**Kick-off: CNC busbar machine for switchgear workshops**

Panel builders cut, punch and bend flat copper and aluminium bar for switchgear. Many still mark it out by hand and queue for one press. We want a CNC busbar punching, bending and cutting machine on which three people can work at once, each on one operation. Plan for 200 machines a year. It is a middle-priced product: cost matters, but not at the expense of service life.

**Work**
- Cut and punch stock bar up to 160 x 10 mm. Bend stock bar up to 100 x 10 mm.
- Deliver at least 270 kN at each operation, because customers own special tooling made for that force.
- Punch clearance holes for M6, M8, M10, M12, M16 and M20 bolts. Changing between them must need no tools.
- Complete a cutting or punching stroke, out and back, within 12 s.
- Position the bar under program control: cuts and bends up to 1.1 m from its end, holes up to 0.9 m from its end and anywhere across its width. Positions within 0.3 mm, bends within 1 degree.

**Site**
- Indoor workshop, 5 to 40 °C, with copper dust and chips. One shift a day.
- Floor space 2.2 x 2.7 m and height 1.8 m, with doors shut and no bar loaded.
- Bar handled between 0.75 and 1.1 m above the floor.
- Ready to run, it must be movable with a 2,000 kg truck.
- Supply: 380 V, three phases with neutral, 32 A.

**Safety**
- Electrical equipment to IEC 60204-1.
- Motor-driven positioning parts must leave the finger gap of ISO 13854, 25 mm, to anything fixed.
- Each operator needs an emergency stop within reach.

Processes, suppliers and working principles are open.

---

**What the bar demands**

1. **Force.** I take 220 MPa as the shear strength of copper. A 21 mm hole in 10 mm bar needs π x 21 x 10 x 220 = 145 kN. A square cut through 160 x 10 needs 352 kN. Bending 100 x 10 over an 80 mm vee needs about 1.2 x 250 x 100 x 10² / 80 = 38 kN. The customers' tooling asks for 270 kN everywhere, so I design each station for 300 kN and bring the cut below that with a raked blade.

2. **Oil pressure makes the force.** A 125 mm bore has 12,272 mm², so 245 bar gives 300 kN. One piston, gland and seal set serves all three cylinders. The bender rarely needs the force, but common spares are worth the heavier frame.

3. **Three pumps, not one.** A shared pump feeds the least loaded ram first, so one operator's stroke would stall another's. Each station gets a 4.2 cm³ gear pump at 1,440 rpm, which is 6 L/min. That moves the ram at 8.2 mm/s out and 11 mm/s back. The oil power is 6 x 245 / 600 = 2.5 kW, or about 2.9 kW at the shaft. A 3 kW motor would have no reserve, so I take 4 kW. The tank holds 90 L, five minutes of all three flows.

**Where 300 kN goes**

4. **Each station closes its own force.** The bench then carries only weight and can be welded from 60 x 60 x 5 tube. Shear and punch hang on its right end, and the bender lies along its middle.

5. **Shear and punch pull from below.** A C-frame would open under load and tip the punch in its die. Instead, a cylinder under the table pushes a bottom plate down, and two 60 mm columns pull the beam after it. Each column carries 150 kN. At its thread relief, 35.6 mm across, that is 151 MPa. The columns, beams and bottom plates are 42CrMo4, which yields at 650 MPa.

6. **The punch columns may bow.** Their shallow crossheads bend them inward by an estimated 0.75 mm. The bronze bushes are drawn out 0.9 mm that way, so the bow puts no side load on the guides.

7. **The bender is an open U.** Its 90 mm plate has a post at one end and the cylinder at the other. The bar stands on edge, so its legs sweep over the table instead of up at the operator. A tie bar across the top would relieve the post but obstruct loading. Without one, the post sees 306 kN x 90 mm / 121,500 mm³ = 227 MPa nominal, and an estimated 375 MPa in its fillet.

**Tools for six holes and one clean cut**

8. **A hand-turned turret.** Single tools would have to be exchanged at every hole size. Six sets of 7, 9, 11, 13, 17 and 21 mm stand 161 mm from the near column, which the turret turns around. A 12 mm index pin locks it, and a sensor on the pin frees the stroke. A motor would add cost to save a turn of at most 180 degrees by hand.

9. **The die rests on solid steel.** The turret floats 0.15 mm above the press block on a thrust bearing, and the stroke presses it home. The die's foot has 772 mm², which gives 390 MPa at 300 kN.

10. **A 3 degree rake.** Across 160 mm the edge rises 8.4 mm, so the cut is spread over the stroke. I estimate at most 275 kN, even in 12 mm bar. A polyurethane cushion carries the offcut.

**Stops that place the bar**

11. **Ball screws.** Four stops use a 200 W servo and a screw of 10 mm lead. At 0.64 N m this pushes with 360 N. Sliding a 2 m length of the largest bar, 29 kg, takes under 100 N. A belt would be cheaper, but a knock from the bar would reach the motor at the pulley's full radius. The screw passes on only 1.6 mm of equivalent lever.

12. **Finger gaps shape the fingers.** The shear's finger is 114 mm wide in a 164 mm arch, and its top lies 25 mm under it. The stops' arms also pass under the bending table, where the bare risers would leave them only 23 mm. A 3 mm packing on each riser makes that 26 mm.

**Making 200 a year**

- Bench, tank, cabinet and panels: sawn tube, and laser-cut, folded and welded sheet. No press tools to pay for.
- Press blocks, crossheads and bender frame: plate, milled. Both column seats of a crosshead are bored in one set-up, so they stay parallel.
- Columns and rods: turned, induction hardened, ground and chromed.
- Turret: sand cast in 42CrMo4. A solid blank would weigh nearly 140 kg. Each guide and its die seat are one bore, so punch and die line up.
- Punches, dies and blades: D2, hardened and ground.
- Stop profiles and covers: extruded. The four stops use about 860 m of each a year, enough to justify the dies.
- Bought: motors, pumps, valves, seals, servos, screws, rails, bearings, controls and fasteners.

**Order of assembly**

1. Weld and paint the bench.
2. Build the power unit on its lid, close the tank and slide it in from the rear under two hooks. Bolt in the rear post.
3. Fit the panels, then the cabinet from the front, then the lower tables and their two stops.
4. Build each press aside, the punch with its cross stop; choose the turret's shim, then bolt and dowel the press to its pad.
5. Build the bender under its table, lay the packings on the risers and lower it between them.
6. Mount the bender's stop, the housing and the screens; connect hoses and cables; then hang the cabinet doors and fit the floor sheet.
7. Fill, bleed, set reliefs and stroke switches, and calibrate on trial bars.

**Check against the brief**

| Target | Verdict |
|---|---|
| 270 kN at each station | Met at the beams and the bending ram: 300 kN at 245 bar, less 4.6 kN for the counterbalance valve at shear and punch; a punch's stripper spring takes its share after that, so 270 kN at its tip isn't shown: it must be worked out from the spring's curve, and the spring made softer if it falls short |
| Cut and punch 160 x 10 | Met: by estimate 160 x (10 - 8.4 / 2) x 220 = 204 kN to cut and 145 kN to punch, of 295 kN; the arch passes 164 mm |
| Bend 100 x 10 | Met: 38 kN of 300, and tools are 100 mm high |
| Six bolt sizes, no tools | Met: 7 to 21 mm, each 1 mm over its bolt; turret and pin are moved by hand |
| Three people at once | Each station has its own pump, valves and buttons; room for three long bars to be tested |
| Stroke within 12 s | To be tested: by calculation the punch's 49 mm takes 6.0 + 4.5 = 10.5 s, before pump leakage, valve switching and the guards' movement |
| Reach along the bar | Met: cuts from 25 to 1,225 mm, bends from 67 to 1,267 mm, holes from 12 to 1,012 mm |
| Holes anywhere across the width | Missed: the stop places them up to 80 mm from the near edge, so the far half needs the bar turned over; in 160 mm bar the far column also keeps them at least 29 mm from either edge. Would this do? If not, the columns must stand wider apart and the cross stop start further back, with a larger turret and deeper crossheads |
| 0.3 mm and 1 degree | To be tested; at a right angle, one degree is about 0.7 mm of ram travel, read to 0.01 mm |
| 2.2 x 2.7 x 1.8 m | Met: 1,975 x 2,400 x 1,570 mm |
| Bar height | Met: tables at 865 and 983 mm, and a 100 mm bar on edge reaches 1,083 mm |
| 2,000 kg | To be tested: an estimated 1,500 kg dry plus about 80 kg of oil is light enough, but the truck's load centre and the places for its forks are not proven |
| 32 A | To be tested: the pumps take 3 x 8.8 = 26.4 A a phase, and the servo drives add about 4 A to one phase; the 24 V supplies and the fan have still to be added |
| Workshop air | Cabinet doors sealed and its inlet filtered; temperature rise of cabinet and oil at 40 °C to be tested, and whether the coarse 30 ppi mat stops copper dust or must be finer |
| IEC 60204-1 | To be tested |
| 25 mm finger gap | Missed if the shear's hold-down screw is left down, because the finger can then meet it: a sensor must keep that stop locked until the screw is up, and its place, cable and input have to be worked out; elsewhere laid out for it, to be tested with a gauge, under the bending table on each welded bench. The controller keeps each stop locked unless stroke switches or transducer show its station's ram back, which is to be tested too. Otherwise the bender's stop could come within 12 mm of the side of a die left forward, and with shear or punch left down a finger would have only 14 mm under the shear's beam or could meet the punch's sleeve. After switching on, the bender's ram is first run back, to zero its transducer |
| Emergency stops | One near each station and one on the console; reach with a long bar in hand to be tested |
| Middle price | Not costed |
| Service life | Not shown: fatigue must be worked out for the columns' threads, with their nuts' preload, and for the bender's fillets, as for the crossheads below |

**Trade-offs, and hazards still open**

- The tools are open. Strokes are slow and run only while a pedal or button is held, but this needs a full risk assessment. Blade and punch must get interlocked guards that close down to the bar for each stroke and lift 25 mm clear of the stops before these move, and the bender a two-hand control and a rest for the bar.
- Bar wider than 100 mm can be cut and punched but not bent with these tools.
- The hold-down screw stands 125 mm before the blade, so shorter pieces are not clamped. These can kick up: a second hold-down near the blade must be worked out.
- The shallow crossheads work hard: an estimated 450 MPa in the bottom plates and 470 MPa in the punch columns' fillets, against 650 MPa. A break could injure someone, so the crossheads must become as deep as a fatigue calculation asks, and heavier.

None of these changes is in the model that follows. All must be settled before its release, the hole positions by your answer.

design.py (build123d, millimetres) builds the pieces and their assembly, and ends with product, the parts list, where each made piece names the folder of its shop programs. Its other words: bodies: what moves as one, the first standing still; joins: how the copies of a body hold; joints: a tree, each at 0 in the pose drawn; couples: gears, screws, belts and cables; followers: pushed along until they touch; springs: their two ends; order: each copy with the way it comes from, and how far; show: about six seconds of the product at work; bends: pressed aside as the other moves; yearly: how many are made in a year; spec: the ratings, loads, sizes and flows of such a product; drives: what moves each axis; tools: tool points with their payload; harnesses: wires and cables with their ends, holds and runs, cut to length; fills: oil, gas, sand, potting or vacuum in a vessel, not drawn; tolerances: datums, sizes and fits that matter, by piece. Part 1 of 10:

FILE: design.py
"""Three-station CNC busbar machine: 300 kN shear, six-tool turret punch and bender on one bench, with four servo stops."""

import math
from collections import namedtuple

from build123d import *


UP, DOWN, RIGHT, LEFT, BACK, FRONT = (0, 0, 1), (0, 0, -1), (1, 0, 0), (-1, 0, 0), (0, 1, 0), (0, -1, 0)
SIDES, UNITS = (-1, 1), ["Shear", "Punch", "Bender"]
Screws = namedtuple("Screws", "standard d length places")  # a place lies under the head, its z points away from the work
CAP, SUNK, BUTTON, HEX, GRUB = "ISO4762", "ISO10642", "ISO7380", "ISO4017", "ISO4026"


def at(point, way=UP, across=None):
    """The place at a point whose z runs along way, and whose x runs along across."""
    return Location(Plane(origin=point, z_dir=way, x_dir=across or (BACK if abs(way[0]) == 1 else RIGHT)))


def spread(frames, places):
    """Each of the places in each of the frames."""
    return [frame * place for frame in frames for place in places]


def shifted(screws, *frames):
    return screws._replace(places=spread(frames, screws.places))


def polar(radius, degrees):
    return radius * math.cos(math.radians(degrees)), radius * math.sin(math.radians(degrees))


def tan(degrees):
    return math.tan(math.radians(degrees))


# ---------------------------------------------------------------- standard sizes
PITCH = {3: 0.5, 4: 0.7, 5: 0.8, 6: 1, 8: 1.25, 10: 1.5, 12: 1.75, 16: 2, 24: 3, 42: 4.5}
CLEARANCE = {3: 3.4, 4: 4.5, 5: 5.5, 6: 6.6, 8: 9, 10: 11, 12: 13.5, 16: 17.5}
CAP_HEAD = {3: (5.5, 2.5), 4: (7, 3), 5: (8.5, 4), 6: (10, 5), 8: (13, 6), 10: (16, 8), 12: (18, 10), 16: (24, 14)}  # diameter, key
BUTTON_HEAD = {3: 5.7, 4: 7.6, 5: 9.5, 6: 10.5, 8: 14}
SMALL_KEY = {3: 2, 4: 2.5, 5: 3, 6: 4, 8: 5, 10: 6, 12: 8}
G38, G38_PITCH, G38_DEPTH, G38_SEAT = 16.66, 1.337, 12.5, 23  # ISO 228 G3/8 port
G14, G12, G34, G12_PITCH = 13.16, 20.96, 26.44, 1.814  # ISO 228 G1/4, G1/2, G3/4
WASHER_M8, WASHER_M12 = (8.4, 16, 1.6), (13, 24, 2.5)  # bore, outside, thickness
LOCK_NUT_M12, CLINCH_M4 = (18, 10.8, 14.4), (5.4, 7.9, 2)  # ISO 7040: flats, hexagon, height; clinch nut: shank, body, height
COLUMN_NUT_H, COLUMN_WASHER, WASHER_SLIT = 34, (43.5, 68.2, 7), 3  # ISO 4032 M42; DIN 127 B 42, pressed flat, which opens its bore by 1
FINE_PITCH, RELIEF_W, RELIEF_DEPTH, RELIEF_R = 2, 5, 1.5, 1  # the cylinders' threads, and their DIN 76 reliefs
FINGER_GAP = 25  # ISO 13854: what a driven stop leaves between itself and anything fixed
RUNNING, PRESSED, CHROME = 0.05, 0.07, 0.02  # off a sliding shaft, onto a pressed one, and the hard chrome that a shaft is ground under for
NIPPLE_THREAD, NIPPLE_L, GREASE_WAY = 6, 5.5, 5  # DIN 71412 A, M6
DEVICE_HOLE, DEVICE_GRIP, DEVICE_NOTCH = 22.5, 3, (3.2, 12.9)  # IEC 60947-5-1, 22 mm control devices; width and reach of the notch for those that are turned
CONTACT_DEPTH, CONTACT_SCREWS = 46, [(a * 8, b * 14) for a in SIDES for b in SIDES]

# ---------------------------------------------------------------- units as sold: pump motor, ball plunger, index plunger, oil level gauge
IEC_MOTOR_P = 250  # flange diameter
IEC_MOTOR_LA = 13  # flange thickness
IEC_MOTOR_BOLTS = 215  # bolt circle M, four holes at 45 degrees
IEC_MOTOR_HOLE = 15  # clear holes in the flange
IEC_MOTOR_N = 180  # spigot diameter j6
IEC_MOTOR_T = 4  # spigot height
IEC_MOTOR_NECK = 180  # diameter behind the flange
IEC_MOTOR_D = 28  # shaft diameter
IEC_MOTOR_E = 60  # shaft length from the flange's face
IEC_MOTOR_F = 8  # key width
IEC_MOTOR_GA = 31  # shaft's underside to the key's top
IEC_MOTOR_KEY = 50  # key length
IEC_MOTOR_TAP = 10  # centre thread in the shaft's end
IEC_MOTOR_AC = 220  # housing diameter over the fins
IEC_MOTOR_LB = 332  # length behind the flange's face
IEC_MOTOR_AD = 164  # axis to the top of the terminal box
IEC_MOTOR_BOX = 112  # terminal box width and length
BALL_PLUNGER_D = 16  # thread, M
BALL_PLUNGER_L = 33  # body length, without the nose
BALL_PLUNGER_NOSE = 10  # ball diameter
BALL_PLUNGER_S = 3.5  # stroke; the nose stands out as far
BALL_PLUNGER_HEX = 8  # hexagon socket across flats
BALL_PLUNGER_DEEP = 6.4  # depth of the socket
INDEX_THREAD = (20, 1.5, 33)  # diameter, pitch, length
INDEX_PIN = 12  # pin diameter
INDEX_TRAVEL = 12  # the pin stands out, and draws back, by as much
INDEX_HEX = (22, 24)  # hexagon across flats, and its height
INDEX_KNOB = (33, 32)  # diameter, height
INDEX_SENSOR = at((42, 0, 14), RIGHT)  # where its lead leaves
OIL_LEVEL_GAUGE_C = 76  # bolts apart
OIL_LEVEL_GAUGE_L = 108  # length
OIL_LEVEL_GAUGE_W = 35  # width
OIL_LEVEL_GAUGE_T = 22  # depth off the wall
OIL_LEVEL_GAUGE_BOLT = 10  # bolt thread
OIL_LEVEL_GAUGE_BL = 21  # bolt length behind the seat

# ---------------------------------------------------------------- bench: x from -BENCH_L to 0, y from 0 to BENCH_W
BENCH_L, BENCH_W, BENCH_H = 1480, 1380, 850
TUBE, TUBE_WALL, TUBE_R = 60, 5, 6
INSERTS, INSERT_PLAY = {8: (18, 12), 6: (14, 10)}, 0.1  # hole and length of the tapped inserts that are welded into the tubes
LEG_PLATE_T = 8
SILL_Z = 155  # top of the lower rails
LINTEL_Z = BENCH_H - TUBE  # underside of the upper rails
TABLE_T, TABLE_OVER_END, TABLE_OVER_SIDE = 15, 15, 6
TABLE_Z = BENCH_H + TABLE_T
BEND_Y = 578  # middle plane of the bender and its housing
INNER_RAIL_Y = [BEND_Y - 78, BEND_Y + 78]
END_POST_Y = [515, 815]
DIP_Y, DIP_H = (611, 1110), 30  # the right top rail is lowered here, under the die disc
RISER_W, RISER_H, RISER_L, RISER_CAP_T = 50, 100, 1000, 3
LOW_PANEL_H, PANEL_T, PANEL_FLANGE, PANEL_INSET, PANEL_GAP = 300, 2, 26, 3, 1.5
PANEL_LUG, PANEL_LUG_Z = (30, 25, 8), 120  # the service panels are screwed to these from outside
PACKING, PACKING_SIZE = 4, 24  # what stands between a sill and a top rail is so much lower, and is packed to suit at its screws
REAR_POST = Pos(-BENCH_L / 2, BENCH_W - TUBE / 2)  # bolted in by four lugs
POST_SCREWS = Screws(CAP, 8, 25, [REAR_POST * at((s * (TUBE + PANEL_LUG[0]) / 2, -13, z), way)
                                  for z, way in ((SILL_Z + PANEL_LUG[2], UP), (LINTEL_Z - PACKING - PANEL_LUG[2], DOWN)) for s in SIDES])
HOUSING_X, HOUSING_W, HOUSING_H, HOUSING_T, HOUSING_PLAY = (-915, -425), 200, 372, 3, 1  # it clears the risers, and its walls bear on their inserts
RISER_OFF = (HOUSING_W - RISER_W) / 2 - HOUSING_T - HOUSING_PLAY
TABLE_EDGE_Y = [BEND_Y + s * (HOUSING_W / 2 + 1) for s in SIDES]
STRIP_T, STRIP_HOLE = 2, 10  # the strip between the tables is hooked out by its hole
LEG_XY = [(x, y) for x in (-TUBE / 2, TUBE / 2 - BENCH_L) for y in (TUBE / 2, BENCH_W - TUBE / 2)]
OUTER_SCREW_X, INNER_SCREW_X = (-TUBE / 2, -BENCH_L / 2, TUBE / 2 - BENCH_L), (-TUBE / 2, TUBE / 2 - BENCH_L)
SHEAR_TABLE_SCREWS = Screws(SUNK, 8, 25, [at((x, y, TABLE_Z)) for y, row in ((TUBE / 2, OUTER_SCREW_X), (445, INNER_SCREW_X)) for x in row])
PUNCH_TABLE_SCREWS = Screws(SUNK, 8, 25, [at((x, y, TABLE_Z)) for y, row in ((BENCH_W - TUBE / 2, OUTER_SCREW_X), (1140, INNER_SCREW_X), (720, INNER_SCREW_X[1:])) for x in row])
FLOOR_T, FLOOR_INSET, FLOOR_Z = 1.5, 15, SILL_Z - TUBE  # closes the bench from below
FLOOR_SCREWS = Screws(BUTTON, 5, 12, [at((-BENCH_L / 2 + a * x, BENCH_W / 2 + b * y, FLOOR_Z - FLOOR_T), DOWN)
                                      for x, y in ((400, (BENCH_W - TUBE) / 2), ((BENCH_L - TUBE) / 2, 380)) for a in SIDES for b in SIDES])
STRIP_SCREWS = Screws(BUTTON, 5, 12, [at((x, y, BENCH_H + STRIP_T)) for x in (-100, -380) for y in INNER_RAIL_Y])

# ---------------------------------------------------------------- doors: origin on the pivot at the sill, y inward
DOOR_T, DOOR_PIVOT, DOOR_FLANGE, DOOR_GAP = 1.5, 10, 20, 2
DOOR_W, LOCK_FROM_EDGE, LOCK_Z, LOCK_D, LOCK_FLATS = 643, 41, 270, 19, 16
LOCK_GRIP, LOCK_TURN = DOOR_FLANGE + PANEL_T + 0.5, 90  # the cam passes 0.5 behind mullion or keeper, and 15 onto it
KEY_BLADE, DOOR_LIP = (2, 7, 18), (22, 13)  # only the key turns the lock; the lip lies so far on the left door, and stands so far out
PIVOT_D, PIVOT_HOLE, PIVOT_SHOULDER, PIVOT_THREAD, PIVOT_PITCH, PIVOT_RELIEF, PIVOT_HEAD = 8, 8.3, 5, 10, 1, (8.4, 1.5), (13, 4)
OIL_DOOR_H = LINTEL_Z - SILL_Z
PIVOT_SCREWS = Screws("shoulder", 6, 9, [Location(), at((0, 0, OIL_DOOR_H), DOWN)])
OIL_DOOR = Pos(-TUBE - 5 - DOOR_PIVOT, BENCH_W - PANEL_INSET - DOOR_PIVOT, SILL_Z) * Rot(0, 0, 180)

# ---------------------------------------------------------------- cabinet: origin in the middle of the bench's front, on the sill
CABINET = Pos(-BENCH_L / 2, 0, SILL_Z)
CABINET_L, CABINET_H, CABINET_T = 1356, LINTEL_Z - SILL_Z - PACKING, 2
CABINET_FRONT, CABINET_BACK = -138, 120
CONSOLE_ANGLE, CONSOLE_TOP_Y = 28, -20
CONSOLE_KNEE_Z = CABINET_H - (CONSOLE_TOP_Y - CABINET_FRONT) * tan(CONSOLE_ANGLE)
CONSOLE = Pos(0, (CABINET_FRONT + CONSOLE_TOP_Y) / 2, (CABINET_H + CONSOLE_KNEE_Z) / 2) * Rot(CONSOLE_ANGLE, 0, 0)
CONSOLE_PLATE, LEGEND_T, CONSOLE_PITCH = (540, 126), 1, 71
CONSOLE_DEVICES = [Pos(k * CONSOLE_PITCH, 8, LEGEND_T) for k in range(-3, 4)]  # lamp, key, three pump buttons, light switch, stop
CONSOLE_SELECTORS = CONSOLE_DEVICES[1::4]
CONSOLE_SCREWS = Screws(BUTTON, 3, 6, [at((a * (CONSOLE_PLATE[0] / 2 - 6), b * (CONSOLE_PLATE[1] / 2 - 6), LEGEND_T)) for a in SIDES for b in SIDES])
OPENING_W, OPENING_Z, OPENING_H = 1293, 30, 497
LEDGE_W, LEDGE_T, MULLION_W = 48, 10, 40
CABINET_DOORS = [Pos(s * (OPENING_W / 2 - DOOR_GAP - DOOR_PIVOT), CABINET_FRONT + DOOR_PIVOT, OPENING_Z) for s in SIDES]
MULLION_Y = CABINET_FRONT + DOOR_FLANGE
CABINET_SCREWS = Screws(CAP, 8, 16, [at((x, TUBE / 2, CABINET_T)) for x in (-560, -190, 190, 560)])
ROOF_SCREWS = CABINET_SCREWS._replace(places=[at((s * 550, TUBE / 2, CABINET_H - CABINET_T), DOWN) for s in SIDES])
FAN = at((CABINET_L / 2, -68, 395), RIGHT)  # z = 0 on the outside of the wall
FAN_SIZE, FAN_T, FAN_BORE, FAN_HOLES, GUARD_WIRE = 120, 25, 115, 105, 1.6
FAN_SCREWS = Screws(BUTTON, 4, 12, [at((a * FAN_HOLES / 2, b * FAN_HOLES / 2, GUARD_WIRE)) for a in SIDES for b in SIDES])
AIR_INLET, INLET_SLOT, INLET_SLOTS, INLET_PITCH = at((-CABINET_L / 2, FAN.position.Y, 200), LEFT), (100, 5), 16, 12
MAT_SIZE, MAT_HOLDER_T, MAT_HOLDER_FOOT, MAT_WINDOW, MAT_BAR = (120, 210, 12), 1, 15, (100, 58), 8  # the fan draws the air in through this mat
DOOR_SWITCHES = [at((s * 100, MULLION_Y + 9, OPENING_Z + OPENING_H), DOWN) for s in (1, -1)]  # under the upper ledge, y toward the right and the left door
LEDGE_L, PIVOT_WAY, PIVOT_PATCH = OPENING_W + 20, 24, (40, 30, 0.5)  # the lower pivots come through the floor, which is then closed
# Foam seals: on the ledges for the doors' flanges, on each door over its hinge gap, and on the mullion behind both free edges
LEDGE_SEAL, HINGE_SEAL, MULLION_SEAL = ((LEDGE_L - MULLION_W) / 2, 10, 6), (14, 4, OPENING_H - 13), (20, 25, OPENING_H - 10)
LEDGE_SQUEEZED, SEAL_BITE = 7.8, 0.3  # they are drawn as the shut doors squeeze them, by a quarter, and a little into the doors
DOOR_SWITCH_SIZE, PLUNGER_D, PLUNGER_TRAVEL, PLUNGER_SPARE = (30, 44, 30), 8, 8, 2  # the shut door leaves the last of the travel unused
DOOR_SWITCH_SCREWS = Screws(CAP, 4, 35, [at((s * 10, -12, DOOR_SWITCH_SIZE[2])) for s in SIDES])
DOOR_PLUNGER, DOOR_SWITCH_POLES = at((0, 0, DOOR_SWITCH_SIZE[2] / 2), BACK), at((0, -DOOR_SWITCH_SIZE[1], DOOR_SWITCH_SIZE[2] / 2), FRONT)
MAIN_SWITCH, MAIN_SWITCH_SIZE, MAIN_SWITCH_PITCH = at((-CABINET_L / 2, -50, 465), LEFT, FRONT), 64, 14
MAIN_SWITCH_SCREWS = Screws(CAP, 4, 12, [at((a * 24, b * 24, 4)) for a in SIDES for b in SIDES])  # through plate and wall into the switch
MAIN_SWITCH_POLES = [at((0, s * MAIN_SWITCH_SIZE / 2, -45), (0, s, 0)) for s in SIDES]
STUD_D, STUD_L, STUD_FLANGE, RING_T = 6, 12, (13, 1.5), 1  # flanged weld studs for the earth leads, and the ring terminal under each nut
FLOOR_STUDS = [Pos(s * 580, -30, CABINET_T) for s in SIDES]
DOOR_STUDS = [door * at((-s * 60, DOOR_T - DOOR_PIVOT, 130), BACK) for s, door in zip(SIDES, CABINET_DOORS)]
EARTH_SCREW = Screws(CAP, 6, 12, [at((-635, TUBE / 2, CABINET_T + RING_T))])  # bonds cabinet and bench, on bare metal
GEAR_PLATE_SIZE, GEAR_BOSS_D, GEAR_BOSS_H = (1200, 480, 4), 25, 12
GEAR_PLATE = at((0, CABINET_BACK - CABINET_T - GEAR_BOSS_H - GEAR_PLATE_SIZE[2], OPENING_Z + OPENING_H / 2), FRONT)  # z = 0 on its front
GEAR_PLATE_SCREWS = Screws(CAP, 6, 12, [at((x, s * 225, 0)) for x in (-585, 210, 585) for s in SIDES])
DIN_RAIL_L, DIN_RAIL_H = 700, 7.5  # EN 60715, 35 x 7.5
DIN_RAILS = [Pos(-210, y, 0) for y in (-140, 28, 182)]
DIN_RAIL_SCREWS = Screws(BUTTON, 4, 8, [at((x, 0, 1)) for x in (-330, 0, 330)])
DRIVE_SIZE = (40, 168, 170)
DRIVES = [Pos(250 + 80 * k, 100, 0) for k in range(4)]
DRIVE_SOCKETS = [Pos(0, y, DRIVE_SIZE[2]) for y in (45, 15, -15, -45)]  # motor, encoder, control, supply
DRIVE_SCREWS = Screws(CAP, 4, 12, [at((0, s * 78, 4)) for s in SIDES])
Gear = namedtuple("Gear", "w h depth nose shoulder power control")  # depth, shoulder: from its back; nose: height of the front; power, control: ways and pitch of the terminals
SWITCHGEAR = {
    "Main isolator": Gear(72, 85, 74, 45, 50, (4, 18), None), "Pump breaker": Gear(54, 85, 74, 45, 50, (3, 18), None), "Control breaker": Gear(36, 85, 74, 45, 50, (2, 18), None),
    "Power supply": Gear(105, 90, 60, 45, 54, (2, 7.5), (2, 7.5)), "Contactor": Gear(45, 85, 102, 51, 73, (3, 14), (1, 14)), "Overload relay": Gear(45, 75, 95, 45, 68, (3, 14), (1, 14)),
    "Shunt release": Gear(18, 85, 74, 45, 56, None, (2, 7.5)), "Fuse terminal row": Gear(33, 72, 64, 40, 56, None, (4, 8.2)),
    "Safety relay": Gear(22.5, 99, 114, 50, 80, None, (5, 3.81)), "Controller": Gear(130, 100, 75, 50, 56, None, (32, 3.81)), "Extension module": Gear(70, 100, 75, 50, 56, None, (16, 3.81)),
    "Power terminal row": Gear(165, 58, 47, 20, 37, (20, 8.2), None), "Earth terminal row": Gear(50, 58, 47, 20, 37, (6, 8.2), None),
    "Signal terminal row": Gear(210, 56, 70, 20, 64, None, (42, 5)), "Rail end clip": Gear(9.5, 50, 34, 30, 26, None, None)}
GEAR_BEHIND, ROW_START, POWER_Z, CONTROL_Z = 5.5, (-280, -315, -315), 26, 50  # the power wires lie low in the ducts, the control wires high
LEVELS = {"+24V": -10, "0V": 0, "signal": 10}  # of the signal terminals; the two lower ones are bridged along the row
RAIL_ROWS = [[*["Pump breaker"] * 3, "Main isolator", "Shunt release", *["Control breaker"] * 2, *["Rail end clip", "Power supply"] * 2, "Fuse terminal row"],
             [*["Contactor", "Overload relay"] * 3, "Rail end clip", "Safety relay", "Extension module", "Controller", "Rail end clip", "Contactor"],
             ["Power terminal row", "Earth terminal row", *["Signal terminal row"] * 2]]


def piece_of(copy):
    return copy.rsplit("-", 1)[0]


def rail_copies():
    """The rail and the place on the plate of each device: a row stands close, between end clips."""
    copies = {}
    for rail, row in enumerate(RAIL_ROWS):
        x = ROW_START[rail]
        for name in ("Rail end clip", *row, "Rail end clip"):
            count, w = sum(piece_of(copy) == name for copy in copies), SWITCHGEAR[name].w
            copies[f"{name}-{count + 1}"] = rail, DIN_RAILS[rail] * Pos(x + w / 2, 0, DIN_RAIL_H - GEAR_BEHIND)
            x += w
    return copies


ON_RAILS = rail_copies()
Tap = namedtuple("Tap", "copy side place pitch")  # side: upper (1) or lower (-1) terminals; place: on the plate, its z along the wires


def tap(copy, side, z, first=0, count=None):
    """Neighbouring power or control terminals of a device, whose wires leave together."""
    gear, middle = SWITCHGEAR[piece_of(copy)], ON_RAILS[copy][1].position
    ways, pitch = gear.power if z == POWER_Z else gear.control
    return Tap(copy, side, at((middle.X + (first + ((count or ways) - ways) / 2) * pitch, middle.Y + side * gear.h / 2, z), (0, side, 0)), pitch)


# Each cable from the machine, with its first terminal and, for the signal rows, the row and its cores.
POWER_FIELD = {"mains": (0, 5), "Bender pump": (6, 4), "Shear pump": (11, 4), "Punch pump": (16, 4)}
SUPPLY = ["+24V", "0V"]
STROKE_SIGNALS, TURRET_SIGNAL = ["Shear is down", "Shear is up", "Punch is up", "Punch is down"], "Turret is locked"
BUTTON_SIGNALS = [f"{unit} button {way}" for unit in UNITS for way in ("down", "up")]
STOP_LOOPS = [[f"stop loop {channel}.{link}" for link in range(5)] for channel in (1, 2)]  # from the safety relay through console, shear, punch and bender
SIGNAL_FIELD = {
    **{f"{unit} pedal": (row, first, ["+24V", f"{unit} pedal down", f"{unit} pedal up"]) for unit, row, first in zip(UNITS, (2, 2, 1), (30, 33, 3))},
    **{f"{stop} stop home": (row, first, [*SUPPLY, f"{stop} stop home"]) for stop, row, first in (("Shear", 1, 6), ("Length", 1, 9), ("Cross", 2, 9), ("Bender", 1, 18))},
    **{f"{unit} {way} valve": (1, first + 3 * n, ["0V", f"{unit} {way} valve"]) for unit, first in zip(UNITS, (21, 27, 12)) for n, way in enumerate(("work", "return"))},
    **{f"{unit} screen": (1, first, [*SUPPLY, "RS-485 A", "RS-485 B"]) for unit, first in zip(UNITS, (36, 33, 39))},
    "Work lamp": (2, 0, ["0V", "work lamp"]), "Transducer": (2, 3, [*SUPPLY, "ram A", "ram B"]), "Warning lamp": (2, 6, ["0V", "warning lamp"]),
    "Button box": (2, 12, ["+24V", *BUTTON_SIGNALS[:4], *[net for loop in STOP_LOOPS for net in loop[1::2]]]), "Stroke switch": (2, 24, [*SUPPLY, *STROKE_SIGNALS]),
    "Index pin": (2, 27, [*SUPPLY, TURRET_SIGNAL]),
    "Bender buttons": (2, 36, ["+24V", *BUTTON_SIGNALS[4:], *[net for loop in STOP_LOOPS for net in loop[3:]]])}


def field_tap(name, side):
    """The terminals of a cable: it comes in above, and the cabinet's wires go on below."""
    if name in POWER_FIELD:
        return tap("Power terminal row-1", side, POWER_Z, *POWER_FIELD[name])
    row, first, nets = SIGNAL_FIELD[name]
    return tap(f"Signal terminal row-{row}", side, CONTROL_Z, first, max(3, len(set(nets) - set(SUPPLY))))


def both_sides(z, *names):
    return {f"{copy} {word}": tap(copy, side, z) for copy in ON_RAILS if piece_of(copy) in names for side, word in zip(SIDES, ("foot", "top"))}


FEED_TAPS = [tap("Main isolator-1", 1, POWER_Z), tap("Power terminal row-1", -1, POWER_Z, 0, 4)]  # from and to the main switch
POWER_TAPS = {**{f"{unit} pump": field_tap(f"{unit} pump", -1) for unit in UNITS}, "mains earth": tap("Power terminal row-1", -1, POWER_Z, 4, 1),
              "earth": tap("Earth terminal row-1", -1, POWER_Z, 1, 4), "isolator": tap("Main isolator-1", -1, POWER_Z),
              **both_sides(POWER_Z, "Pump breaker", "Control breaker", "Contactor", "Overload relay"),
              **{f"supply {n}": tap(f"Power supply-{n}", -1, POWER_Z) for n in (1, 2)}}
CONTROL_TAPS = {**{name: field_tap(name, -1) for name in SIGNAL_FIELD}, **both_sides(CONTROL_Z, "Safety relay", "Fuse terminal row"), "release": tap("Shunt release-1", 1, CONTROL_Z),
                **{copy: tap(copy, -1, CONTROL_Z) for copy in ON_RAILS if piece_of(copy) in ("Contactor", "Overload relay")}, "drives on": tap("Contactor-4", 1, CONTROL_Z),
                **{f"supply {n}": tap(f"Power supply-{n}", 1, CONTROL_Z) for n in (1, 2)},
                **{f"feed {n}": tap(f"Signal terminal row-{n}", -1, CONTROL_Z, first, 3) for n, first in ((1, 0), (2, 21))},
                "inputs": tap("Extension module-1", 1, CONTROL_Z), "outputs": tap("Extension module-1", -1, CONTROL_Z, 2, 12),
                "controller supply": tap("Controller-1", 1, CONTROL_Z, 0, 3), "fast inputs": tap("Controller-1", 1, CONTROL_Z, 10, 11), "serial": tap("Controller-1", 1, CONTROL_Z, 30, 2),
                **{f"pulses {k + 1}": tap("Controller-1", -1, CONTROL_Z, 8 * k + 1, 6) for k in range(4)}}
DUCT_W, DUCT_H, DUCT_WALL, DUCT_FINGER, DUCT_PITCH, DUCT_LIP = 30, 80, 1.5, 8, 15, 5
DUCT_X, DUCT_Y = (-555, 150), (-220, -60, 115)
UPRIGHT_DUCT_X = DUCT_X[1] + DUCT_W / 2
DRIVE_TAPS = [[at((drive.position.X + x, DUCT_Y[1] + DUCT_W, z), FRONT) for drive in DRIVES] for x, z in ((0, POWER_Z), (25, CONTROL_Z))]
Duct = namedtuple("Duct", "place length")  # x along it
DUCTS = {**{f"{name} duct": Duct(Pos(DUCT_X[0], y), DUCT_X[1] - DUCT_X[0]) for name, y in zip(("Lower", "Middle", "Upper"), DUCT_Y)},
         "Drive duct": Duct(Pos(DUCT_X[1] + DUCT_W, DUCT_Y[1]), 375),
         "Upright duct": Duct(at((UPRIGHT_DUCT_X, DUCT_Y[0] - DUCT_W / 2, 0), UP, BACK), DUCT_Y[2] - DUCT_Y[0] + DUCT_W)}


def faces(duct, place):
    spot = (duct.place.inverse() * place).position
    return 0 < spot.X < duct.length and abs(spot.Y) < 2 * DUCT_W


def duct_screws(duct):
    return Screws(BUTTON, 4, 8, [at((x, 0, DUCT_WALL)) for x in (40, duct.length / 2, duct.length - 40)])


# ---------------------------------------------------------------- button box on the middle panel: z = 0 on its front, y up
BUTTON_BOX_SIZE = (160, 166, 98)
BUTTON_BOX = at((BUTTON_BOX_SIZE[2] - PANEL_INSET, sum(END_POST_Y) / 2, 615), RIGHT)
BUTTON_PLATE = (77, 158)
BUTTON_PLATES = [Pos(s * 39.5, 0, 0) for s in SIDES]
BENDER_BUTTONS = at((PANEL_INSET - BENCH_L, 250, 660), LEFT, FRONT)  # a third plate, on the left front panel
BUTTON_STATIONS = [*spread([BUTTON_BOX], BUTTON_PLATES), BENDER_BUTTONS]
BUTTON_DEVICES = [Pos(0, y, LEGEND_T) for y in (42, -6, -54)]  # stop, down, up
BUTTON_PLATE_SCREWS = Screws(BUTTON, 3, 6, [at((a * 33, b * 73, LEGEND_T)) for a in SIDES for b in SIDES])
BUTTON_BOX_SIDES = [Location(), Rot(0, 0, 180)]
BUTTON_BOX_SCREWS = Screws(BUTTON, 4, 8, [at((BUTTON_BOX_SIZE[0] / 2 - 11, s * 55, -BUTTON_BOX_SIZE[2] - PANEL_T), DOWN) for s in SIDES])
BUTTON_BOX_NUTS = spread(BUTTON_BOX_SCREWS.places, [at((0, 0, -2 * PANEL_T), DOWN)])
BUTTON_BOX_GROMMET = at((-55, -BUTTON_BOX_SIZE[1] / 2, -60), FRONT)
SOCKET_FLANGE = (28, 2.5)
SOCKET_SCREWS = Screws(BUTTON, 3, 6, [at((a * 10.5, b * 10.5, SOCKET_FLANGE[1])) for a in SIDES for b in SIDES])
PEDAL_SOCKETS = [at((-PANEL_INSET, sum(END_POST_Y) / 2 + s * 84, 192), RIGHT) for s in SIDES] + [at((PANEL_INSET - BENCH_L, 400, 192), LEFT)]  # the pedals plug in here

# ---------------------------------------------------------------- cylinders: z from the base toward the rod, ports toward +x
BORE, ROD_D, PISTON_H, PISTON_THREAD, ROD_THREAD, ROD_THREAD_L = 125, 63, 45, 42, 24, 22  # 300 kN at 245 bar
GLAND_NOSE, GLAND_SPIGOT, GLAND_THREAD_L, GLAND_THREAD, NOSE_D, BASE_FLANGE = 12, 20, 28, 135, 100, (135, 15)
GLAND_H, GLAND_RELIEF = GLAND_NOSE + GLAND_SPIGOT + GLAND_THREAD_L, GLAND_THREAD + 0.5
PISTON_SEAL, ROD_SEAL, WIPER = (110, BORE, 10), (ROD_D, 78, 10), (ROD_D, 71, 5)  # bore, outside, width
SEAL_LIP, SEAL_LIP_L = 0.9, 3  # a free lip stands so far proud of the face that it runs on
SEAL_ROOM, SEAL_CUP = 1, 3.5  # a pressure seal's groove is so much longer than the seal; the depth of the hollow between its lips
PISTON_SEAL_Z, ROD_SEAL_Z, WIPER_Z = 17.5, 34, 53
WIPER_MOUTH, WIPER_H, WIPER_GRIP = 69, 8, 0.5  # the wiper's lip stands out through the gland's mouth, and grips the rod
HOLDING_VALVE_AF, HOLDING_VALVE_L = 27, 60  # in the rod end's port of each press: the frame's weight makes 1 bar, and it opens at 5
WEAR_RING, GUIDE_RING, SEAL_GAP = (122, BORE, 9.7), (ROD_D, 66, 15), 0.2  # grooves for guide tape, which keeps metal this far from metal
WEAR_RING_Z, GUIDE_RING_Z = (4, PISTON_H - 4 - WEAR_RING[2]), 12
GLAND_RING, GLAND_RING_Z, BACK_UP_T = (119, 3.5), 19.5, 1.4  # O-ring: bore, cord
PISTON_RING, PISTON_RING_Z, PISTON_SEAT, PISTON_SEAT_Z = (39, 3), 37, 44, 31  # the piston is centred and sealed on a plain seat of the rod
GROOVE_W = 1.35  # of an O-ring's cord
PISTON_LOCK = Screws(GRUB, 6, 12, [at((PISTON_THREAD / 2 + 12, 0, WEAR_RING_Z[0] + WEAR_RING[2] / 2), RIGHT)])  # under the wear ring
SPANNER_HOLE, ROD_FLATS, OIL_GROOVE, OIL_WAY = 8, (55, 18), (16, 4), 8
WELD_BEVEL, WELD_GROOVE = 6, 12  # with the piston against the gland, the base's weld carries 306 kN at 60 MPa of shear
Ram = namedtuple("Ram", "outside length stroke reach")  # reach: from the gland to the rod's shoulder
SHEAR_RAM, PUNCH_RAM, BEND_RAM = Ram(180, 230, 36, 35), Ram(160, 207, 50, 30), Ram(160, 365, 210, 10)
RAMS = [SHEAR_RAM, PUNCH_RAM, BEND_RAM]


def floor_z(ram):
    return ram.length - GLAND_H - ram.stroke - PISTON_H


def shoulder_z(ram):
    """From the piston's underside to the rod's outer shoulder."""
    return ram.length - floor_z(ram) + ram.reach


def ports(ram):
    """The seats of the cap end's and the rod end's port."""
    return [at((ram.outside / 2 - 1, 0, z), RIGHT) for z in (floor_z(ram) - GLAND_NOSE / 2, ram.length - GLAND_H + GLAND_NOSE / 2)]


# ---------------------------------------------------------------- presses: origin midway between the columns, at table level
COLUMN_D, COLUMN_NECK, COLUMN_THREAD, BUSH_D, BUSH_H, BUSH_GROOVE, BUSH_SUNK = 60, 48, 42, 68, 35, (62, 4), 0.5
COLUMN_RELIEF, COLUMN_RELIEF_R, COLUMN_TIP, EDGE, LEAD_IN = (35.6, 9), 2, 3, 1.5, 1  # DIN 76 for M42; the tip stands over the nut; chamfers of crossheads and bores
COLUMN_BOW = 0.9  # room toward the punch in its guides: at 300 kN its crossheads bow each column 0.75 that way
NECK_FILLET, COLUMN_CENTRE = 3, (8, 4)  # the crossheads are chamfered as far for it; the centre hole in each tip
BEAM_W, PLATE_W, BLOCK_FRONT, PAD_T, EAR_T, EAR_W = 114, 106, 56, 16, 24, 29
BLOCK_PLATE_T = 6  # on the punch's block, level with the die disc
Press = namedtuple("Press", "x y span length beam block plate")  # beam, block, plate: underside and top
SHEAR_PRESS = Press(108, 248, 260, 340, (61, 125), (-80, 0), (-395, -345))
PUNCH_PRESS = Press(110, 1076, 322, 438, (232, 290), (-115, -BLOCK_PLATE_T), (-408, -352))
SHEAR, PUNCH = (Pos(press.x, press.y, TABLE_Z) for press in (SHEAR_PRESS, PUNCH_PRESS))
DISC_R, DISC_T, DISC_GAP, HUB_R, THROAT_H = 195, 36, 2, 50, 40  # the turret's die disc lies in a step of the punch's block


def ear_places(press, heights, lift=0):
    return [at((PAD_T + EAR_T + lift - press.x, s * (press.length + EAR_W) / 2, z), RIGHT) for s, row in zip(SIDES, heights) for z in row]


SHEAR_EAR_SCREWS = Screws(CAP, 12, 40, ear_places(SHEAR_PRESS, [(-15, -65)] * 2, WASHER_M12[2]))
PUNCH_EAR_SCREWS = Screws(CAP, 12, 40, ear_places(PUNCH_PRESS, [(-58, -102), (-20, -102)], WASHER_M12[2]))
DOWEL, DOWEL_POSITION = (10, 36), 0.02  # the zone within which the holes of a pair of dowels lie, where each piece is reamed by itself
SHEAR_DOWELS, PUNCH_DOWELS = ear_places(SHEAR_PRESS, [(-40,)] * 2), ear_places(PUNCH_PRESS, [(-80,)] * 2)
# Each cylinder is bolted to its bottom plate from below, class 12.9 at 300 N m: 240 kN of preload against 229 kN, the most that the rod side can pull
SCREW_CHANNEL, CHANNEL_END = (26, 15), 45  # their heads lie in a channel along the plate, so that no hole breaks its stretched face
CYLINDER_SCREWS = [Screws(CAP, 16, 65, [at((0, s * 22, press.plate[0] + SCREW_CHANNEL[1]), DOWN) for s in SIDES]) for press in (SHEAR_PRESS, PUNCH_PRESS)]
BUSHED = [[SHEAR_PRESS.block] * 2, [(PUNCH_PRESS.block[0], -DISC_T), PUNCH_PRESS.block]]  # each column's bore has a bush at both ends, and grease between them
NIPPLE_X = -58  # under the block, behind each column
BLOCK_NIPPLES = [[at((NIPPLE_X, s * press.span / 2, press.block[0]), DOWN) for s in SIDES] for press in (SHEAR_PRESS, PUNCH_PRESS)]
GREASE_PLUGS = [Screws(GRUB, NIPPLE_THREAD, 6, [at((PAD_T + 1 - press.x, s * press.span / 2, sum(z) / 2), LEFT) for s, z in zip(SIDES, bores)])
                for press, bores in zip((SHEAR_PRESS, PUNCH_PRESS), BUSHED)]  # close the cross drillings

# shear
NOTCH_W, NOTCH_DEPTH, CUSHION_H, CUSHION_W, POCKET_R = 170, 27, 45, 51, 9
CUSHION_X, CUSHION_L, CUSHION_R = (3, BLOCK_FRONT), NOTCH_W - 2, 1.5  # flush with the block's face and top; the upper blade's edge runs down behind it
CUSHION_FOOT, CUSHION_RAMP = (CUSHION_X[0], CUSHION_W - 0.5), (30, 8, 40)  # its foot stands in the pocket; length, drop and blend of the slope under the blade, which leads the bar up
CUSHION_CELLS, CELL_PITCH, CELL_SIZE, CELL_R, CELL_DRAFT, CUSHION_SKIN = 5, 32, (31, 25), 6, 1, 14  # cored from below, so that it has room to give
BLADE_T, BLADE_L, LOWER_BLADE_H, BLADE_GAP = 20, 166, 35, 0.15
BLADE_EDGE_Z, BLADE_TOP_Z, BLADE_RAKE, BLADE_BEVEL = 27.5, 85, 3, 5  # so raked, it parts 160 x 12 copper with 275 kN at most
BLADE_LAND, BLADE_RELIEF, SHIM_T = 2, 0.5, 0.5  # the lower blade falls back under its edge; its shim sets the gap after regrinding
BLADE_SOLE = Plane((BLADE_GAP, 0, BLADE_EDGE_Z), z_dir=(-tan(BLADE_BEVEL), -tan(BLADE_RAKE), 1))
HOLDER_T, HOLDER_L, HOLDER_Z = 22, 152, (41, 111)
HOLDER_X = BEAM_W / 2 + HOLDER_T
LOWER_BLADE_SCREWS = Screws(CAP, 8, 25, [at((-9, y, -15), RIGHT) for y in (-55, 0, 55)])
HOLDER_SCREW_Y, BLADE_SCREW_Z = 62, (HOLDER_Z[0] + SHEAR_PRESS.beam[0]) / 2
HOLDER_SCREWS = Screws(CAP, 8, 40, [at((HOLDER_X, s * HOLDER_SCREW_Y, z), RIGHT) for s in SIDES for z in (76, 100)])
BLADE_END_SCREWS = Screws(CAP, 8, 75, [at((HOLDER_X, s * HOLDER_SCREW_Y, BLADE_SCREW_Z), RIGHT) for s in SIDES])
BLADE_SCREWS = Screws(CAP, 12, 80, [at((HOLDER_X + WASHER_M12[2], s * 35, BLADE_SCREW_Z), RIGHT) for s in SIDES])
ADJUSTING_SCREWS = Screws(CAP, 12, 50, [at((BLADE_T / 2, s * 63, BLADE_TOP_Z + 50)) for s in SIDES])
BEAM_DIMPLE = (20, 1)  # ball and depth of the centre mark on the beam: shallow and smooth, as this face is stretched. The shear is slung round its beam
BRIDGE = Pos(-17.5, SHEAR_PRESS.y, TABLE_Z)
BRIDGE_SIZE, BRIDGE_ARCH = (35, 230, 50), (BLADE_L - 2, 36)  # its legs keep the bar under the blade
BRIDGE_SCREWS = Screws(CAP, 6, 55, [at((a * 9, b * 103, 43)) for a in SIDES for b in SIDES])
KNOB_Z, KNOB_STUD, KNOB_THREAD = 91, 55, 12

# punch: the turret turns on the near column; z = 0 is the top of its die disc
TURRET_ON_PRESS = Pos(0, -PUNCH_PRESS.span / 2, 0)
TURRET = PUNCH * TURRET_ON_PRESS
HOLE_SIZES = [13, 11, 9, 7, 21, 17]  # the sets that are fitted
TURNS = [Rot(0, 0, 360 / len(HOLE_SIZES) * k) for k in range(len(HOLE_SIZES))]
STATIONS = spread(TURNS, [Pos(0, PUNCH_PRESS.span / 2, 0)])
CARRIER_TOP, CARRIER_FLAT_R, LOBE_TIP, LOBE_ROOT, LOBE_TIP_H, RECESS = 110, 120, (43, 192), (50, 130), 34, (200, 15)
LOBE_R, HUB_FILLET, FLUTE_D, FLUTE_DEPTH = math.hypot(*LOBE_TIP) + 1, 3, 24, 2  # a flute runs down the tip of each lobe
FLUTES = spread(TURNS, [Pos(0, LOBE_TIP[1] + FLUTE_D / 2 - FLUTE_DEPTH)])
TOOL_D, TOOL_PLAY, DIE_H, DIE_PLAY, SLUG_D, SPRING_SEAT = 42, 0.03, 20, 0.8, 30, (52, 22)
SEAT_HOLE, DIE_FOOT = 27, 0.3  # under each die, and the chamfer of its foot: it stands on 773 mm2, with 390 MPa at 300 kN
DIE_LAND, DIE_RELIEF = 6, 3  # under its land the die opens to this much over the punch
SLEEVE_Z, SET_D, SLEEVE_FLANGE, STRIPPER_H, SET_CAP_H = (36.5, 153), 78, 6, 62, 7
# The cap's screw preloads the stripper by 4 against the punch's shoulder. With the tip 1.5 inside the sleeve it strips after 8 % of set; a 12 bar squeezes it 28 %
STRIPPER_FREE, STRIPPER_D, PUNCH_BODY, PUNCH_SHOULDER_Z, SHANK_PLAY = 66, 77, 32, 128, 1
PUNCH_SHANK, PUNCH_TIP_Z, PUNCH_TIP_L, PUNCH_HOLLOW, CENTRE_HOLE = 28, 38, 26, 0.3, 3.15  # the face is ground hollow
PUNCH_TOP = SLEEVE_Z[1] + STRIPPER_H
PUNCH_TRAVEL = PUNCH_RAM.stroke - (PUNCH_PRESS.beam[0] - PUNCH_TOP - SET_CAP_H)
LIFT_SPRING_Z, LIFT_SPRING_D = (CARRIER_TOP - SPRING_SEAT[1], SLEEVE_Z[1] - SLEEVE_FLANGE), 50
LIFT_WIRE, LIFT_COILS, LIFT_FREE = 2.5, 3.5, 83  # 1.06 N/mm: 25 N as fitted, so that the set, which weighs 22 N, floats 10 under the beam; 64 N and 530 MPa with the sleeve down
SET_CAP_SCREW = Screws(SUNK, 10, 25, [at((0, 0, PUNCH_TOP + SET_CAP_H))])
DIE_SCREWS = Screws(GRUB, 8, 12, spread(STATIONS, [at((0, TOOL_D / 2 + 12, -DIE_H / 2), BACK)]))
CHUTE, CHUTE_D, CHUTE_HEAD = Pos(0, 0, -DISC_T - 20) * Rot(0, 90 + 30, 0), 32, 8  # slugs slide out at the front, down a bore that falls 30 degrees
THRUST_BEARING, THRUST_BALL, THRUST_BALLS, THRUST_POCKET = (70, 95, 18), 9.525, 24, 97  # 51114, in a pocket under the hub
THRUST_SHIM, THRUST_SEAT, THRUST_FIT = (70.2, 90, 0.5), 6, 0.02  # DIN 988, chosen at fitting for the disc's gap; the post holds the lower washer (m5), the turret centres the upper
THRUST_FOOT = THRUST_SHIM[2] - DISC_T
THRUST_TOP, DISC_SOLE = THRUST_FOOT + THRUST_BEARING[2], 0.15 - DISC_T  # it holds the disc just off the block, and the punch presses the disc home
TURRET_POST_Z, TURRET_PLAY = (-DISC_T - BUSH_H, CARRIER_TOP - RECESS[1]), 0.08  # pressed into the block
DETENT_ANGLE, DETENT_R, DETENT_LIFT = 20, 187, 3  # the detent finds the station, and the index pin locks it
DETENT = TURRET_ON_PRESS * Rot(0, 0, DETENT_ANGLE) * Pos(0, DETENT_R, -DISC_T)
DIMPLES, DIMPLE_PILOT = spread(TURNS, [Rot(0, 0, DETENT_ANGLE) * at((0, DETENT_R, DISC_SOLE), DOWN)]), (4, 7)  # the detent's seats
DIMPLE_R = DETENT_LIFT - DISC_T - DISC_SOLE + BALL_PLUNGER_NOSE / 2 * (math.sqrt(2) - 1)
INDEX_R, INDEX_Z = 125, (-DISC_T - 1 - INDEX_THREAD[2], -DISC_T - 1)  # under the free side of the disc; underside and top of its bracket
INDEX = TURRET_ON_PRESS * at((0, -INDEX_R, INDEX_Z[0]), DOWN, LEFT)
INDEX_HOLES = spread(TURNS, [at((0, -INDEX_R, DISC_SOLE), DOWN)])
INDEX_FLANGE, INDEX_STEM = (88, 20), 36
INDEX_SCREWS = Screws(CAP, 10, 35, [at((s * 33, -PUNCH_PRESS.length / 2 - INDEX_FLANGE[1], sum(INDEX_Z) / 2), FRONT) for s in SIDES])  # tightened with the pin in its hole
BLOCK_PLATE_SCREWS = Screws(SUNK, 6, 20, [at((a * 38, PUNCH_PRESS.span / 2 + b * 42, 0)) for a in SIDES for b in SIDES])
TURRET_NIPPLE = Rot(0, 0, 90) * at((0, HUB_R, 28), BACK)  # on the hub, between two stations
FRONT_TABLE_X, FRONT_TABLE_Y, FRONT_TABLE_T, FRONT_TABLE_SLOT = 275, (-166, 314), 12, 14  # slot and table run on for the cross stop's 350, and the table covers its carriage
OUTRIGGER_Y, OUTRIGGER_T, OUTRIGGER_WEB, OUTRIGGER_ARM = (74, 204), 20, 40, 140  # the upper arm ends a finger's gap from the carriage
OUTRIGGER_SCREWS = Screws(CAP, 10, 55, [at((BLOCK_FRONT + OUTRIGGER_WEB, 0, z), RIGHT) for z in (-98, -54)])
FRONT_TABLE_SCREWS = Screws(SUNK, 6, 25, [at((x, 0, 0)) for x in (75, 128)])

# stroke switches: z = 0 on the post, y up at the shear and down at the punch, the sensors look toward -x
SWITCH_BRACKETS = [at((0, 512, 478), RIGHT), at((0, 818, 464), RIGHT, FRONT)]
SWITCH_BRACKET_SIZE, SWITCH_T, SWITCH_OUT, SWITCH_NOSE, SWITCH_L = (26, 96, 36), 3, 22, 15, 50
SWITCH_BRACKET_SCREWS = Screws(BUTTON, 5, 12, [at((16, s * 41, SWITCH_T)) for s in SIDES])
FLAG_H, FLAG_T, FLAG_GAP = 20, 3, 2
UPPER_TRIP, LOWER_TRIPS = 1, (34, 49)  # the strokes at which a flag's edge reaches a switch: the blade's high end is 2 past the lower edge, the punch stands 1 in its die
SWITCH_SPANS = [trip - UPPER_TRIP + FLAG_H for trip in LOWER_TRIPS]
SWITCHES = [frame * at((-SWITCH_NOSE, s * span / 2, SWITCH_OUT), LEFT) for frame, span in zip(SWITCH_BRACKETS, SWITCH_SPANS) for s in SIDES]
FLAG_SCREWS = Screws(CAP, 5, 16, [at((x, FLAG_T, 0), BACK) for x in (-30, -8)])  # y = 0 on the bottom plate's end
FLAGS = [Pos(press.x, press.y + s * press.length / 2, frame.position.Z + (trip + UPPER_TRIP) / 2) * Rot(90 - 90 * s, 0, 0)
         for press, s, frame, trip in zip((SHEAR_PRESS, PUNCH_PRESS), (1, -1), SWITCH_BRACKETS, LOWER_TRIPS)]

# ---------------------------------------------------------------- bender: origin on the post's face, on top of the raised table
BEND_X, BEND_TABLE_T = -1405, 30
BEND_PACKING = 3  # between risers and table: the stops' arms pass under it, and keep a finger's gap with 1 to spare
BEND_Z = BENCH_H + RISER_H + BEND_PACKING + BEND_TABLE_T
BENDER = Pos(BEND_X, BEND_Y, BEND_Z)
BEND_TABLE_X, BEND_TABLE_W, TAIL_X, TAIL_W = (-92, 340), 860, 470, 196
YOKE_T, POST_W, POST_H, YOKE_R = 90, 90, 175, 30
UNDERCUT_DEPTH, UNDERCUT_L, UNDERCUT_R = 50, (80, 140), 60  # under the cylinder, room for the upright's fillet
POST_NOTCH = (YOKE_R + 1, YOKE_T / 2 + 0.5)  # the corner of the table's notch round the post
YOKE_SPAN, YOKE_DEPTH, YOKE_CORNER, UPRIGHT_H = 840, 240, 120, 150
BEND_AXIS_Z, SEAT_T, TOOL_H = 60, 20, 100
DOVETAIL_NECK, DOVETAIL_DEPTH, DOVETAIL_ANGLE, DOVETAIL_PLAY = 40, 10, 60, 0.1
NOSE_L, NOSE_W, NOSE_R, NOSE_ANGLE = 85, 60, 8, 60
VEE_X, VEE_L, VEE_MOUTH, VEE_ANGLE = 280, 65, 80, 86
RAM_X, RAM_W, RAM_H = (VEE_X + VEE_L, YOKE_SPAN - BEND_RAM.length - BEND_RAM.reach), 110, 120
KEEPER_T = 5
KEEPER_SCREW = Screws(CAP, 8, 20, [at((RAM_X[0] + 21, 0, TOOL_H + KEEPER_T))])
# The ram rides on a bronze tee: its head runs in a groove of the frame, and the table keeps it down. A 40 bar bottomed at 306 kN presses it there with 120 MPa
KEY_X, KEY_W, KEY_HEAD, KEY_PLAY, KEY_SLOT, RAM_LIFT = (RAM_X[0] - 30, RAM_X[1] + 5), 24, (48, 30), 0.1, 26, 0.3  # the die stands on it, and the ram clears the table
KEY_FOOT, KEY_GROOVE = -BEND_TABLE_T - KEY_HEAD[1], (8, 1.5)

KEYWAY_X = (KEY_X[0] - BEND_RAM.stroke - 15, TAIL_X + KEY_X[1] - KEY_X[0] + 20)  # the key drops in behind the table
RAM_NIPPLE = at((RAM_X[0] + 35, RAM_W / 2, 25), BACK)
SLING_HOLE = 30
SEAT_SCREWS = Screws(SUNK, 10, 30, [at((SEAT_T - DOVETAIL_DEPTH, 0, z), RIGHT) for z in (45, 95, 145)])
YOKE_SCREWS = Screws(CAP, 12, 40, [at((x, s * 34.5, -13)) for x in range(120, TAIL_X, 80) for s in SIDES])
BEND_TABLE_SCREWS = Screws(CAP, 10, 35, [at((x, s * RISER_OFF, -11 - BEND_PACKING)) for x in (-40, 115, 245, 400) for s in SIDES])
RISER_BAR = (500, 30, 10)
PIN_HOLES, PIN_HOLE_D = [(140, s * y) for s in SIDES for y in (157, 232)], 30  # for the pins of the edgewise set
UPRIGHT_SCREWS = Screws(CAP, 12, 90, [at((YOKE_SPAN + 72, a * 27, BEND_AXIS_Z + b * 40), RIGHT) for a in SIDES for b in SIDES])
RAM_SCREW = Screws(CAP, 16, 70, [at((RAM_X[1] - 45, 0, BEND_AXIS_Z), LEFT)])
KEY_SCREWS = Screws(CAP, 16, 70, [at((RAM_X[1] - x, 0, KEY_FOOT + 17), DOWN) for x in (20, 55)])
CYLINDER_DOWELS = [at((YOKE_SPAN + DOWEL[1] / 2, s * 30, BEND_AXIS_Z), RIGHT) for s in SIDES]  # set the rod in line with the groove; the ram's screw is tightened last
GAUGE_Y, GAUGE_SIZE, GAUGE_X, GAUGE_PLATE_T, GAUGE_ROD = -35, 33, (515, 825), 6, 6  # the ram's transducer
GAUGE_Z = UPRIGHT_H + GAUGE_PLATE_T + GAUGE_SIZE / 2
GAUGE_PLATE_SCREWS = Screws(CAP, 6, 20, [at((YOKE_SPAN + x, -30, UPRIGHT_H + GAUGE_PLATE_T)) for x in (20, 70)])
GAUGE_SCREWS = Screws(CAP, 4, 12, [at((x, GAUGE_Y, UPRIGHT_H), DOWN) for x in (GAUGE_X[0] + 50, GAUGE_X[1] - 50)])
GAUGE_ARM_T = 5
GAUGE_ARM_SCREWS = Screws(SUNK, 5, 16, [at((RAM_X[1] + GAUGE_ARM_T, GAUGE_Y, z), RIGHT) for z in (97, 111)])
GAUGE_ROD_SCREW = Screws(CAP, 4, 12, [at((RAM_X[1], GAUGE_Y, GAUGE_Z), LEFT)])
CYLINDERS = [SHEAR * at((0, 0, SHEAR_PRESS.plate[1]), UP, LEFT), PUNCH * at((0, 0, PUNCH_PRESS.plate[1]), UP, LEFT), BENDER * at((YOKE_SPAN, 0, BEND_AXIS_Z), LEFT, UP)]

# ---------------------------------------------------------------- housing: origin under the middle of its right end
HOUSING = Pos(HOUSING_X[1], BEND_Y, BENCH_H)
HOUSING_L = HOUSING_X[1] - HOUSING_X[0]
HOUSING_SEAM = HOUSING_H - 60  # the back wall is welded to a flange of the top
HOUSING_SCREWS = Screws(BUTTON, 6, 12, [at((x, s * HOUSING_W / 2, 32), (0, s, 0)) for s in SIDES for x in (-130, -360)])
GROMMETS = [at((-116, -HOUSING_W / 2, 270), FRONT), at((0, 0, 238), RIGHT), at((-385, -HOUSING_W / 2, 270), FRONT)]
GROMMET_HOLE, GROMMET_BORE = 16, 8
LAMP = Pos(-38, 51, HOUSING_H) * Rot(0, 0, 76)  # the neck bends in its xz plane
LAMP_BASE_H, NECK_D, NECK_RISE, NECK_R, NECK_SWEEP, NECK_TAIL = 52, 17, 110, 180, 165, 90
NECK_CORE, NECK_RIB, NECK_PITCH = 14.5, 3.5, 6  # its corrugated sleeve
LAMP_SQUARE = Rot(0, 0, 14)  # the base stands square on the housing
LAMP_SCREWS = Screws(CAP, 4, 20, [LAMP_SQUARE * at((a * 22, b * 22, 6)) for a in SIDES for b in SIDES])
LAMP_BASE, LAMP_BACKING_T = 56, 8
BEACON = at((-HOUSING_L, -70, 312), LEFT)
RATING_PLATE, RATING_PLATE_SIZE = at((-130, HOUSING_W / 2, 278), BACK), (220, 160)
RATING_PLATE_SCREWS = Screws(BUTTON, 3, 6, [at((a * (RATING_PLATE_SIZE[0] / 2 - 6), b * (RATING_PLATE_SIZE[1] / 2 - 6), LEGEND_T)) for a in SIDES for b in SIDES])

# ---------------------------------------------------------------- screens: wall bracket, arm, knuckle, box
SCREEN_BOX, SCREEN_T, SCREEN_LID, SCREEN_LID_T = (230, 95, 180), 1.5, 24, 3  # origin in the middle of the front, y toward the back
SCREEN_SEAM = 12 - SCREEN_BOX[2] / 2  # where the floor is welded to the sides
TOUCH_PANEL, TOUCH_CUT, TOUCH_GLASS = (198, 146, 6), (186, 134), (154, 86)
TOUCH_BACK = 36
TOUCH_SOCKET = at((0, TOUCH_BACK, 10), BACK)
TOUCH_CLIPS = [at((a * 60, 0, b * TOUCH_CUT[1] / 2), (0, 0, b), (b, 0, 0)) for b in SIDES for a in SIDES]
TILT_PIN, KNUCKLE_L, ARM_L, ARM_W, ARM_H, TONGUE_T, TONGUE_R, WALL_OFF = (0, 120, -15), 30, 170, 25, 20, 16, 12, 25
ARM_TOP, ARM_STOP, SWIVEL_HOLE, WALL_T = 353, 25, 12.2, 12  # the heel ends the swing toward the next screen
WALL_BACKING = (48, (-96, 6), 10)  # width, foot and top, thickness
WALL_BRACKETS = [Pos(-197, -HOUSING_W / 2 - WALL_OFF, ARM_TOP) * Rot(0, 0, -90), Pos(WALL_OFF, 0, ARM_TOP), Pos(-463, -HOUSING_W / 2 - WALL_OFF, ARM_TOP) * Rot(0, 0, -90)]
